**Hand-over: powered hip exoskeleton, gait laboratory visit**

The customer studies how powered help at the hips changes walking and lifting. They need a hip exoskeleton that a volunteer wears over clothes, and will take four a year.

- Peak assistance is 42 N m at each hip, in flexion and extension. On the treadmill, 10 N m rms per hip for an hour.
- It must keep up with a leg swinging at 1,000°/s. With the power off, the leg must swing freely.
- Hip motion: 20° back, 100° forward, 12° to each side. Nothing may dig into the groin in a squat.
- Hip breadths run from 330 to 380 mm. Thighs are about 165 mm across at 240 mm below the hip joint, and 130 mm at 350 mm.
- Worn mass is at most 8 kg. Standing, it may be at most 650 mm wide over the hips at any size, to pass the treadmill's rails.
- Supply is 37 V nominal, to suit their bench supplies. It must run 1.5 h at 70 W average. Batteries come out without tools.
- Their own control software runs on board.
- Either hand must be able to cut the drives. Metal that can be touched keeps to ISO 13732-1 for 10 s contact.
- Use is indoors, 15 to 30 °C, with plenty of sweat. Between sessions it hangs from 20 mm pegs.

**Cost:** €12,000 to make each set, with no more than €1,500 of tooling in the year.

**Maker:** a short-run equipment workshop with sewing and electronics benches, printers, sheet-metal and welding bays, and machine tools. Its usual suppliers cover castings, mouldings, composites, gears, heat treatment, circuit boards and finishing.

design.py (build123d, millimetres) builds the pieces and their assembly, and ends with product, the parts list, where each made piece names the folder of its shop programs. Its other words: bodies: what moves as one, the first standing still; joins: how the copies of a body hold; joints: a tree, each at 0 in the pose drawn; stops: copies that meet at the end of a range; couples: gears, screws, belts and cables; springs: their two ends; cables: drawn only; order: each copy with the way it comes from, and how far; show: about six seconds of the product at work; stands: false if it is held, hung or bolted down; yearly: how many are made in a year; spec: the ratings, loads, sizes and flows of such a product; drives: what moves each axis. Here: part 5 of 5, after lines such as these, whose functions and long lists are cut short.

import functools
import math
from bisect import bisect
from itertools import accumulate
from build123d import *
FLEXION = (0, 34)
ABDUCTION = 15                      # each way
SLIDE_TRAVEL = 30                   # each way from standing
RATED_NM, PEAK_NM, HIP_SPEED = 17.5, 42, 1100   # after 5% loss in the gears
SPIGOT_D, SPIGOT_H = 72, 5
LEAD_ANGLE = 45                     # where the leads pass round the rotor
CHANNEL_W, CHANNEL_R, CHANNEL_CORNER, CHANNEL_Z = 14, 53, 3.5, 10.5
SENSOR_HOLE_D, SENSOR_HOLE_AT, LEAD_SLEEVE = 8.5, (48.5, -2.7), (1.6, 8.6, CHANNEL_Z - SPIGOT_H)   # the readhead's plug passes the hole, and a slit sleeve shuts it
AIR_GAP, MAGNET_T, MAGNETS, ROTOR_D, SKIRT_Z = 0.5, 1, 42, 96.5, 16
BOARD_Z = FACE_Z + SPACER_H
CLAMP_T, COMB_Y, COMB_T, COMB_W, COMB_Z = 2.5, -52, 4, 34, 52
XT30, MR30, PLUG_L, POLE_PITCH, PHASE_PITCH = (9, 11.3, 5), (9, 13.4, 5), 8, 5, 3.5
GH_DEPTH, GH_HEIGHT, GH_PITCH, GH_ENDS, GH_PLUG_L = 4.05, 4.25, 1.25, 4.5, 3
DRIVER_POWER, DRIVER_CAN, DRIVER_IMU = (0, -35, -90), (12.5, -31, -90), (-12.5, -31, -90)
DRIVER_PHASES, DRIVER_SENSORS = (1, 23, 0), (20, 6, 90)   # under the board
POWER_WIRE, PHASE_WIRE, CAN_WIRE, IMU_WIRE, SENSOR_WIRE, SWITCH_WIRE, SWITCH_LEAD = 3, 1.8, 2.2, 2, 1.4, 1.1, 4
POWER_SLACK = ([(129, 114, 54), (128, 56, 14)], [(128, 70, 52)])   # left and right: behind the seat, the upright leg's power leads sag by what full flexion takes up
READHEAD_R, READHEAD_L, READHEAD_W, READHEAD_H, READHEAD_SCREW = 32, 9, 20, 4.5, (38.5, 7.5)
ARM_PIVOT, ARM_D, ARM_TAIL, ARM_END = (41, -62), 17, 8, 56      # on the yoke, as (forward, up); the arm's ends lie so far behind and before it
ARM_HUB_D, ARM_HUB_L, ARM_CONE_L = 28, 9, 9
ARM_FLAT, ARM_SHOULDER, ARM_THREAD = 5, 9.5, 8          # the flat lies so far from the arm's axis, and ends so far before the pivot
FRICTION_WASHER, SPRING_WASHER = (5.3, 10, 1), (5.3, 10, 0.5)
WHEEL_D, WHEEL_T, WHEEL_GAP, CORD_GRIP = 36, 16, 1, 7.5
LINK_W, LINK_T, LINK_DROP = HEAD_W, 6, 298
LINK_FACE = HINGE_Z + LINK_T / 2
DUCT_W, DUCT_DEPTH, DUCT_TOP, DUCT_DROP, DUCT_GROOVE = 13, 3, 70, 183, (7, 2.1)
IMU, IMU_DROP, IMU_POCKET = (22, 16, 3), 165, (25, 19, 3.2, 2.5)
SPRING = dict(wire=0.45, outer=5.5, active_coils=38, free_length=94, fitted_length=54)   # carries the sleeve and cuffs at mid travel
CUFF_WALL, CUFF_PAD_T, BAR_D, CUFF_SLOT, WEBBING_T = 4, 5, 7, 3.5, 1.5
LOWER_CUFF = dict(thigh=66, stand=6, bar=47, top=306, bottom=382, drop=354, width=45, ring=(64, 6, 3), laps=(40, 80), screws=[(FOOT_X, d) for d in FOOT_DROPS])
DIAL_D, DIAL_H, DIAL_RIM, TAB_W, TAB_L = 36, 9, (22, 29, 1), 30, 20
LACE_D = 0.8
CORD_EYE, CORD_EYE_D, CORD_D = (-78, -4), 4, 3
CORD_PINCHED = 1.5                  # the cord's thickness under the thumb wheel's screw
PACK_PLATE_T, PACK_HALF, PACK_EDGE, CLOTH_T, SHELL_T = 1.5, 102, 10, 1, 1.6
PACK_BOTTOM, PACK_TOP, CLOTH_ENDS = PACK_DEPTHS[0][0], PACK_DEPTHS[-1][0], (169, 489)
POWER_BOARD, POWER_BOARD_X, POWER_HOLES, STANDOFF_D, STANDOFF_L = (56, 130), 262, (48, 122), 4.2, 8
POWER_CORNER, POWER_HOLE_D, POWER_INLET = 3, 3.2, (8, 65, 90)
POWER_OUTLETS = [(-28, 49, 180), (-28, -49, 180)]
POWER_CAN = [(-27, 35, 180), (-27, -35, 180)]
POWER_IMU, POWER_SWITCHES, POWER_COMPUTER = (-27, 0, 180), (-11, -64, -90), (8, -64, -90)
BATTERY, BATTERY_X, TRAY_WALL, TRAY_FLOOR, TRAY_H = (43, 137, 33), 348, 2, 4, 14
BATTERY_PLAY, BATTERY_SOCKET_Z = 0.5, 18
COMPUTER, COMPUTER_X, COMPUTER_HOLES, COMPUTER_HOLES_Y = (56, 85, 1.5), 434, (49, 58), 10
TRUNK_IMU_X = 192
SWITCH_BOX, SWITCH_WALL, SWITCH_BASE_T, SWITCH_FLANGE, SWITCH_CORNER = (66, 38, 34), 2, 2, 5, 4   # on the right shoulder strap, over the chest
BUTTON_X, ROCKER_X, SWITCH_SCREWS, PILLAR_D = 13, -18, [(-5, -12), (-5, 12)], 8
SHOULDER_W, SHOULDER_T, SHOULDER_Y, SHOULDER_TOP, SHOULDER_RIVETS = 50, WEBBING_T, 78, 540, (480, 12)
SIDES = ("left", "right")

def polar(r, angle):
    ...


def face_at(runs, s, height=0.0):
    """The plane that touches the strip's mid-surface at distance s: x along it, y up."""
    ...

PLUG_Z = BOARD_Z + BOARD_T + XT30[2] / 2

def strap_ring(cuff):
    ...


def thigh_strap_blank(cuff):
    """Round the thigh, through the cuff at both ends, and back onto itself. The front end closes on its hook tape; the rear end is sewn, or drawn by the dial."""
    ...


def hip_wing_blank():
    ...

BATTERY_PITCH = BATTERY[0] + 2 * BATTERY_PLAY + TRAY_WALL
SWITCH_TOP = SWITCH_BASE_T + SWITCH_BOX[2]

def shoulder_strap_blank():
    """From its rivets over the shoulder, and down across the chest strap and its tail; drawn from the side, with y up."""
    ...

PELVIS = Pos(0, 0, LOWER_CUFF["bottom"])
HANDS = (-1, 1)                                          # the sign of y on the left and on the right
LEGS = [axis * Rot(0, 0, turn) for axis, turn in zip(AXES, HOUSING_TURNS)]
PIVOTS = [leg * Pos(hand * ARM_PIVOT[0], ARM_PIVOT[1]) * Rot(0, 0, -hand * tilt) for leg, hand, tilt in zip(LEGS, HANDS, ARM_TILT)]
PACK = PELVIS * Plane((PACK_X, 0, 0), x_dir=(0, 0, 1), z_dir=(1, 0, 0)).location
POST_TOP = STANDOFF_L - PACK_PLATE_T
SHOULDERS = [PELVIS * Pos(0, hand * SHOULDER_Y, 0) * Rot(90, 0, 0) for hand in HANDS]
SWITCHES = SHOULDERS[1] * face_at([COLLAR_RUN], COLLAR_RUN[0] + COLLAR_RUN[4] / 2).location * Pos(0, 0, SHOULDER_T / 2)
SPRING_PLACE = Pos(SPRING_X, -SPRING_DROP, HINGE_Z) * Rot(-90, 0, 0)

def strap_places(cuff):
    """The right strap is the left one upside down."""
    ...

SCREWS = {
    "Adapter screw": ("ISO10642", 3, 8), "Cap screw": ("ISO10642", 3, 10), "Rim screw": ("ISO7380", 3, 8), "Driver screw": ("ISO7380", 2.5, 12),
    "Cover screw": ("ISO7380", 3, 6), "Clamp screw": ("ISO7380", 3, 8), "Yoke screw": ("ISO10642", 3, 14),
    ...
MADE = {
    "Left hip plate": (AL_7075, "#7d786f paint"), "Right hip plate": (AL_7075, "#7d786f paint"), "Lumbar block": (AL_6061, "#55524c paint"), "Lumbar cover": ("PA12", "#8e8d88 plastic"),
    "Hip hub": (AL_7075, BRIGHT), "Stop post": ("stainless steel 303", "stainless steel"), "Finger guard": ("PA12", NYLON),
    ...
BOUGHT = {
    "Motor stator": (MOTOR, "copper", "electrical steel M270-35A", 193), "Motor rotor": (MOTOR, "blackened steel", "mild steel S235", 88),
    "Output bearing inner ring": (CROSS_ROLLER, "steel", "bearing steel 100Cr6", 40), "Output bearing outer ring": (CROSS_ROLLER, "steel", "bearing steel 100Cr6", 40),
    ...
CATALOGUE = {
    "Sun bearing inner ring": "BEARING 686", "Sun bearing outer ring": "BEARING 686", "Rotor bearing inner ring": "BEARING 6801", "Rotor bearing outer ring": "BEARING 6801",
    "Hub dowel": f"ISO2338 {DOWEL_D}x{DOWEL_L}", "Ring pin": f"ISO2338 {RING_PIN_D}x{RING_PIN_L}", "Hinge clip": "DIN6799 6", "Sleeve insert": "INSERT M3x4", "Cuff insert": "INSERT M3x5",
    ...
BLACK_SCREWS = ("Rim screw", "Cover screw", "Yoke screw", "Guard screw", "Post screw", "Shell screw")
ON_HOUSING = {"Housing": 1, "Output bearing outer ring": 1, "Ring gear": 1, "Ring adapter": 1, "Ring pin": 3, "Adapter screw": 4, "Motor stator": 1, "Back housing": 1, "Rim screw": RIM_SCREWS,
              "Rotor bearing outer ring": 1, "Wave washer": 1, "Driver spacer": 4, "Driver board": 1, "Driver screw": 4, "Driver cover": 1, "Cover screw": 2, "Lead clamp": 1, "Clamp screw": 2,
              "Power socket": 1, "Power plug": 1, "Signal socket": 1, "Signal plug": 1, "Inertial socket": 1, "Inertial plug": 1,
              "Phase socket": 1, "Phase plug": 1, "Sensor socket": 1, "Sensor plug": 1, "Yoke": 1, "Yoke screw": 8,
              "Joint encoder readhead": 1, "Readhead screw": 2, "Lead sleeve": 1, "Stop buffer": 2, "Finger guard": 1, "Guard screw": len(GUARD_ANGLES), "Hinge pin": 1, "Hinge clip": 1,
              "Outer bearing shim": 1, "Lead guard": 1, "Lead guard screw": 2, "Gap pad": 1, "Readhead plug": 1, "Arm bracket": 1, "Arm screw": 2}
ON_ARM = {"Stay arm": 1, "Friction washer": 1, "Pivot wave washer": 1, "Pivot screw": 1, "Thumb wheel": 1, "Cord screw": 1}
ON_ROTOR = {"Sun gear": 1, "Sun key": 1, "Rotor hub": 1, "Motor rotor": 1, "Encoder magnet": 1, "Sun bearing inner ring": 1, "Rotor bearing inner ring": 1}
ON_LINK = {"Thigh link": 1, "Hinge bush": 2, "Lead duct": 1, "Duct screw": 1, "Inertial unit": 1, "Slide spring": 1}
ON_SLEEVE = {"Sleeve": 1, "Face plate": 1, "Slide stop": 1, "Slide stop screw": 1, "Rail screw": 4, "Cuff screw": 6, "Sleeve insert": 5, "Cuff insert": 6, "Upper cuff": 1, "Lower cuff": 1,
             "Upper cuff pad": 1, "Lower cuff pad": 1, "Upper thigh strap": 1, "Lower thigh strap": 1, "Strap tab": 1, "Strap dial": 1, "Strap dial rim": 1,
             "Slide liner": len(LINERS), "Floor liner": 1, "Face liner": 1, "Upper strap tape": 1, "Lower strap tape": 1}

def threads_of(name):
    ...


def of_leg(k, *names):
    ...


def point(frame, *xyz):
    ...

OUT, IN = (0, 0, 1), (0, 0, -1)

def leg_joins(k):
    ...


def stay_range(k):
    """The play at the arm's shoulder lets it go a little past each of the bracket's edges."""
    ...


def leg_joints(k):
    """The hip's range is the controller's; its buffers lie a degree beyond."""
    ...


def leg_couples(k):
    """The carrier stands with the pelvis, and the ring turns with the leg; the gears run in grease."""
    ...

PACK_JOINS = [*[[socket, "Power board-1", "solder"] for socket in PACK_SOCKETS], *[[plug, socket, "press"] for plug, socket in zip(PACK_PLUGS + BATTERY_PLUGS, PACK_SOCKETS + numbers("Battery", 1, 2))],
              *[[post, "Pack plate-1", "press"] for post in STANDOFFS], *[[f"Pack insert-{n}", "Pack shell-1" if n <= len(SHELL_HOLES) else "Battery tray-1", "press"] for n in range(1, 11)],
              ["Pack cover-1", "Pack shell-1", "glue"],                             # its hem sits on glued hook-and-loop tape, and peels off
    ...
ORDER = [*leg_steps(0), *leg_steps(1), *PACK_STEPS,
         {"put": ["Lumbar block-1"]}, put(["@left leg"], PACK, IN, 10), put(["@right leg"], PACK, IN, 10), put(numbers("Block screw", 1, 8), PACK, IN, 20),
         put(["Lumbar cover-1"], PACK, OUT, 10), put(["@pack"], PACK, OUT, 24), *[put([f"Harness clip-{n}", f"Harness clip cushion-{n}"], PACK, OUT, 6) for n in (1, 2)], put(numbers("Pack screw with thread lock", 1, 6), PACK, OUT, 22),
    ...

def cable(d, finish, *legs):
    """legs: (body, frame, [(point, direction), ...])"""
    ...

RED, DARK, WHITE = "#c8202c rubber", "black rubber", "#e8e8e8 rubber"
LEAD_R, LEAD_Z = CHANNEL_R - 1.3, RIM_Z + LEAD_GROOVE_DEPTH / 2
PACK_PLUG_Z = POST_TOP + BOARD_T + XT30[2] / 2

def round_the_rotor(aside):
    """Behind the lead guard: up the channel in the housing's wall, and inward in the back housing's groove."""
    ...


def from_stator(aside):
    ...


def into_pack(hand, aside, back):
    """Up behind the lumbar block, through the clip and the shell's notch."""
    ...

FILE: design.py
def leg_cables(k):
    side, leg, hand = SIDES[k], LEGS[k], HANDS[k]
    housing, radial, down, under = f"{side} housing", leg * Rot(0, 0, LEAD_ANGLE), (0, -1, 0), BOARD_Z - XT30[2] / 2
    cables = []
    for n, colour in zip((-1, 0, 1), (RED, DARK, "#e0b020 rubber")):
        aside, y = 2.3 + 1.9 * n, DRIVER_PHASES[1] + PHASE_PITCH * n
        cables.append(cable(PHASE_WIRE, colour, (housing, radial, from_stator(aside) + round_the_rotor(aside)), (housing, leg, [((DRIVER_PHASES[0] + PLUG_L, y, under), (-1, 0, 0))])))
    sensor_plug = lambda aside: (housing, leg, [((DRIVER_SENSORS[0] + aside, DRIVER_SENSORS[1] + GH_PLUG_L, under), down)])
    r, aside = SENSOR_HOLE_AT
    cables.append(cable(SENSOR_WIRE, WHITE, (housing, radial, from_stator(-1.3) + round_the_rotor(-1.3)), sensor_plug(-1)))
    from_readhead = [((READHEAD_R + READHEAD_L + GH_PLUG_L, 0, -GH_HEIGHT / 2), (1, 0, 0)), ((r, aside, SPIGOT_H), OUT), ((r, aside, CHANNEL_Z), OUT), ((LEAD_R, -3.5, SKIRT_Z + 3), OUT)]
    cables.append(cable(SENSOR_WIRE, DARK, (housing, radial, from_readhead + round_the_rotor(-3.5)), sensor_plug(1)))
    for way in (-1, 1):
        x, groove = DRIVER_IMU[0] + 1.6 * way, LINK_FACE - DUCT_GROOVE[1] + IMU_WIRE / 2 + 0.05
        cables.append(cable(IMU_WIRE, RED,
                            (housing, leg, [((x, DRIVER_IMU[1] - GH_PLUG_L, PLUG_Z), down), ((x, COMB_Y - COMB_T / 2, PLUG_Z), down), ((x + 3, COMB_Y - 12, PLUG_Z - 11), IN), ((1.4 * way - 1, COMB_Y - 10, SPIGOT_H + 2), IN)]),
                            (f"{side} link", leg, [((1.3 * way, -DUCT_TOP - 4, groove), down), ((1.3 * way, IMU[0] / 2 - IMU_DROP, groove), down), ((1.3 * way, -IMU_DROP, LINK_FACE - LINK_T + IMU_POCKET[2]), (0, -2, -1))])))
    loop = lambda shift, stations: [((x, hand * (y + shift), z), (a, hand * b, c)) for (x, y, z), (a, b, c) in stations]
    outlet_y, can_y = POWER_OUTLETS[k][1], POWER_CAN[k][1]
    for way, colour in ((-1, RED), (1, DARK)):
        x = -way * POLE_PITCH / 2
        cables.append(cable(POWER_WIRE, colour,
                            (housing, leg, [((x, DRIVER_POWER[1] - PLUG_L, PLUG_Z), down), ((x, COMB_Y - COMB_T / 2, PLUG_Z), down), ((x - hand * 17, -78 + way, PLUG_Z - 8 - 2 * way), (-hand * 8, -6, -3))]),
                            ("pelvis", PELVIS, loop(-1.7 * way, [((52, 232, -88), (8, -5, 0)), ((87, 202, -71), (6, -6, 6)), ((112, 174, -19), (2, -4, 9)), ((121, 145, 34), (0, -7, 7))])
                             + loop(-1.7 * way, [(place, (0, -1, 0)) for place in POWER_SLACK[k]])
                             + loop(0, [((122, 22 - 1.7 * way, 76), OUT), ((124, 30 - 1.7 * way, 102), (4, 3, 9))])
                             + into_pack(hand, -1.55 * way * hand, -0.9)),
                            ("pelvis", PACK, [((POWER_BOARD_X + POWER_OUTLETS[k][0] - PLUG_L, outlet_y + way * POLE_PITCH / 2, PACK_PLUG_Z), (1, 0, 0))])))
    cables.append(cable(CAN_WIRE, WHITE,
                        (housing, leg, [((DRIVER_CAN[0], DRIVER_CAN[1] - GH_PLUG_L, PLUG_Z), down), ((DRIVER_CAN[0], COMB_Y - COMB_T / 2, PLUG_Z), down), ((DRIVER_CAN[0] - hand * 8, -86, PLUG_Z), (-hand * 4, -9, -2))]),
                        ("pelvis", PELVIS, loop(0, [((60, 222, -141), (7, -4, -6)), ((94, 196, -161), (8, -5, 0)), ((112, 178, -134), (2, -3, 9)), ((122, 160, -60), (1, -2, 10)), ((126, 132, 34), (0, -4, 9)), ((124, 72, 92), (1, -8, 6))])
                         + into_pack(hand, 0, 1.6)),
                        ("pelvis", PACK, [((POWER_BOARD_X + POWER_CAN[k][0] - GH_PLUG_L, can_y, PACK_PLUG_Z), (1, 0, 0))])))
    strap, (x, y, r) = thigh_strap_blank(LOWER_CUFF)[0], strap_ring(LOWER_CUFF)
    start, end = 90 - math.degrees((DIAL_RIM[1] / 2 + 1) / (r + 4)), math.degrees(math.atan2(strap[0][2] - y, strap[0][1] - x))
    for way in (-1, 1):
        stations = [(start + (end - start) * n / 5, r + WEBBING_T + (LACE_D if n else 2.5), way * (3 + 2 * n)) for n in range(6)]
        cables.append(cable(LACE_D, DARK, (f"{side} sleeve", strap_places(LOWER_CUFF)[k], [((x + polar(out, a)[0], y + polar(out, a)[1], z), (*polar(-1, a + 90), 0)) for a, out, z in stations])))
    # The stay's cord is elastic: slack in standing and walking, it draws the wing's edge clear of the groin in a deep bend
    eye = face_at(hip_wing_blank()[0], *CORD_EYE)
    x, y, z = eye.origin
    grip, out = hand * (ARM_END - CORD_GRIP), FRICTION_WASHER[2] + ARM_FLAT
    pinch = grip - hand * (CORD_EYE_D - CORD_PINCHED) / 2
    cables.append(cable(CORD_D, DARK, ("pelvis", PELVIS, loop(0, [((x, -y, z), (eye.z_dir.X, -eye.z_dir.Y, -0.3))])),
                        (f"{side} stay", PIVOTS[k], [((grip, ARM_HUB_D / 2 + 2, out), down), ((pinch, 0, out), down), ((grip, -ARM_HUB_D / 2 - 6, out), down)])))
    return cables

def pack_cables():
    up, left, right, level = (1, 0, 0), (0, 1, 0), (0, -1, 0), TRAY_FLOOR + BATTERY_SOCKET_Z + XT30[2] / 2
    inlet, end = POWER_BOARD_X + POWER_INLET[0], BATTERY[1] / 2 + PLUG_L
    pole, (low, high) = POLE_PITCH / 2, (BATTERY_X + way * BATTERY_PITCH / 2 for way in (-1, 1))
    switches, computer = (POWER_BOARD_X + place[0] for place in (POWER_SWITCHES, POWER_COMPUTER))
    edge, header = POWER_SWITCHES[1] - GH_PLUG_L, COMPUTER_X - COMPUTER_HOLES[0] / 2
    # Inlet and batteries face the same way, so each XT30 has its plus pole below: red goes to the lower battery's plus, black to the upper one's minus
    runs = [
        (POWER_WIRE, DARK, [((inlet + pole, POWER_INLET[1] + PLUG_L, PACK_PLUG_Z), left), ((inlet + 16, 85, PACK_PLUG_Z), (9, 1, 0)), ((low, 90, 15), (9, 1, 2)), ((high - 14, 93, level - 2), (9, 0, 1)),
                            ((high + pole, end, level), right)]),
        (POWER_WIRE, RED, [((inlet - pole, POWER_INLET[1] + PLUG_L, PACK_PLUG_Z), left), ((inlet + 16, 91, 17), (9, 0, 3)), ((low - 16, 89, level - 1), (9, -1, 1)), ((low - pole, end, level), right)]),
        (POWER_WIRE, RED, [((low + pole, end, level), left), ((BATTERY_X, end + 12, level), up), ((high - pole, end, level), right)]),
        (CAN_WIRE, DARK, [((TRUNK_IMU_X + IMU[0] / 2, 0, IMU[2] / 2), up), ((POWER_BOARD_X + POWER_IMU[0] - GH_PLUG_L, 0, PACK_PLUG_Z), up)]),
        (POWER_WIRE, "#909090 rubber", [((computer, edge, PACK_PLUG_Z), right), ((computer + 14, -80, 14), (9, 0, 4)), ((low, -82, 20), up), ((header - 24, -82, 20), up), ((header - 6, -62, 28), left),
                                        ((header, -6, 28), left), ((header, 6, POST_TOP + COMPUTER[2] + 8.5), IN)]),
    ]
    # The switches' four-core lead leaves the pack at its top, and runs in sewn loops on the right shoulder strap
    lying, (_, arch, _, collar, *_) = SWITCH_LEAD / 2, shoulder_strap_blank()[0]
    on_strap = [(face.origin + face.z_dir * (SHOULDER_T / 2 + lying), face.x_dir) for run, share in ((arch, 0.5), (arch, 1), (collar, 0), (collar, 1)) for face in [face_at([run], run[0] + share * run[4])]]
    split = (2 * SWITCH_WALL - SWITCH_BOX[0] / 2, 0, SWITCH_BASE_T + lying)
    lead = cable(SWITCH_LEAD, DARK, ("pelvis", PACK, [((switches, edge, PACK_PLUG_Z), right), ((switches + 20, -88, 15), up), ((low, -88, 16), up), ((header + 20, -84, 16), up), ((PACK_TOP - PACK_EDGE, -SHOULDER_Y, lying), up),
                                                      ((PACK_TOP + 2, -SHOULDER_Y, lying), up)]),
                 ("pelvis", SHOULDERS[1], [(tuple(place), tuple(way)) for place, way in on_strap]), ("pelvis", SWITCHES, [((-SWITCH_BOX[0] / 2 - SWITCH_FLANGE, 0, split[2]), up), (split, up)]))
    cores = [cable(SWITCH_WIRE, colour, ("pelvis", SWITCHES, [((split[0], way * 0.6, split[2] + over), up), ((x - 8, 3 * way, SWITCH_TOP - depth - 4), up), ((x, 3 * way, SWITCH_TOP - depth), OUT)]))
             for x, depth, over in ((ROCKER_X + 2, 17, 0.6), (BUTTON_X, 26, -0.6)) for way, colour in ((-1, RED), (1, DARK))]
    return [cable(d, finish, ("pelvis", PACK, stations)) for d, finish, stations in runs] + [lead, *cores]


product = {
    "name": "Powered hip exoskeleton",
    "yearly": 4,
    "pieces": {
        **{name: {"folder": name.lower().replace(" ", "_"), "material": material, "finish": finish} for name, (material, finish) in MADE.items()},
        **{name: {"bought": order, "finish": finish, "material": material, "grams": grams, **threads_of(name)} for name, (order, finish, material, grams) in BOUGHT.items()},
        **{name: {"bought": order} for name, order in CATALOGUE.items()},
        **{name: {"bought": f"{standard} M{d}x{length}", "finish": "blackened steel" if name in BLACK_SCREWS else "stainless steel"} for name, (standard, d, length) in SCREWS.items()},
    },
    "bodies": {"pelvis": ["Lumbar block-1"], **{f"{side} {body}": names for k, side in enumerate(SIDES) for body, names in (
        ("housing", of_leg(k, *ON_HOUSING)), ("stay", of_leg(k, *ON_ARM)), ("rotor", of_leg(k, *ON_ROTOR)), ("link", of_leg(k, *ON_LINK)), ("sleeve", of_leg(k, *ON_SLEEVE)),
        *[(f"planet {n + 1}", list(pair)) for n, pair in enumerate(zip(of_leg(k, "Planet gear"), of_leg(k, "Needle bearing")))])}},
    "joins": leg_joins(0) + leg_joins(1) + PACK_JOINS,
    "joints": leg_joints(0) + leg_joints(1),
    "couples": leg_couples(0) + leg_couples(1),
    "stops": [stop for k, side in enumerate(SIDES) for stop in (
        *[{"joint": f"{side} abduction", "at": way * ABDUCTION, "between": of_leg(k, "Thigh link", "Yoke")} for way in (-1, 1)],
        *[{"joint": f"{side} stay", "at": end, "between": of_leg(k, "Stay arm", "Arm bracket")} for end in stay_range(k)],
        *[{"joint": f"{side} thigh slide", "at": end, "between": of_leg(k, "Slide stop", "Thigh link")} for end in (-SLIDE_TRAVEL, SLIDE_TRAVEL)])],
    "springs": [{"copy": f"Slide spring-{k + 1}", "from": [f"{side} link", point(LEGS[k] * SPRING_PLACE, 0, 0, 0)], "to": [f"{side} sleeve", point(LEGS[k] * SPRING_PLACE, 0, 0, SPRING["fitted_length"])]}
                for k, side in enumerate(SIDES)],
    "drives": [{"joint": f"{side} hip", "by": of_leg(k, "Motor stator", "Motor rotor"), "rated": RATED_NM, "peak": PEAK_NM, "speed": HIP_SPEED, "brake": False} for k, side in enumerate(SIDES)],
    # Rails:
    #   37 V (42 V full), 25 A fuse: two batteries, each on its own plug, in series -> inlet of the power board.
    #     They come out through the hatch under the cloth, without tools, to be charged or to isolate the pack; each one's own protection board balances its cells and reads its thermistor.
    #   37 V drive rails, 12 A peak each: transistors with 47 ohms across them, then a relay, on the power board -> red and black pair -> XT30 of that side's driver board.
    #     The relay closes first, through the resistor (0.9 A), and the transistors 90 ms later; they open first. The computer reads both rails back, and so finds a welded contact.
    #   5 V, 2 A: converter on the power board, enabled by the main switch -> computer (14-way lead) and relay coils.
    #   12 V, 0.1 A and 3.3 V, 0.2 A: converters on each driver board -> gate drivers; controller, encoders and thigh inertial unit.
    # Each motor: its driver's three-phase bridge, 25 A peak, by three leads and an MR30 plug; it weakens the field for the top speed. There are no brakes and no fans.
    # Rotor encoder and housing thermistor: on the driver board. Joint encoder and winding thermistor: 6-way plug under the driver board.
    # Thigh inertial unit: red leads to the driver board. Trunk inertial unit: lead to the power board. Both have 5-way plugs.
    # CAN: white lead with 4-way plugs from the power board to each driver, which ends the bus with 120 ohms.
    # Stop button and main switch: four-core lead with a 7-way plug to the power board. The button and the computer, in series, feed both relay coils, the rails' transistors
    # and, through the fourth core of each white lead, the drivers' break inputs: either one cuts the drives.
    "cables": leg_cables(0) + leg_cables(1) + pack_cables(),
    "order": ORDER,
    "show": [*[{"move": {"left hip": left - FLEXION[0], "right hip": right - FLEXION[1]}, "seconds": 0.7} for left, right in ((-15, 35), (35, -15), (-15, 35), (35, -15))],
             {"move": {"left hip": 95 - FLEXION[0], "right hip": 95 - FLEXION[1]}, "seconds": 1.1}, {"move": {"left hip": -FLEXION[0], "right hip": -FLEXION[1]}, "seconds": 1.1},
             *[{"move": {"left abduction": left, "right abduction": right, "left thigh slide": 2 * left, "right thigh slide": 2 * right}, "seconds": 0.5} for left, right in ((12, 12), (-8, 8))],
             {"move": {"left abduction": 0, "right abduction": 0, "left thigh slide": 0, "right thigh slide": 0, "right hip": 0}, "seconds": 0.5}],
    "stands": False,        # it is worn
    "spec": {"grams": 6200, "volts": 37, "watts": 70, "run_hours": 1.5, "loads": [{"joint": f"{side} hip", "newton_metres": PEAK_NM} for side in SIDES]},
}
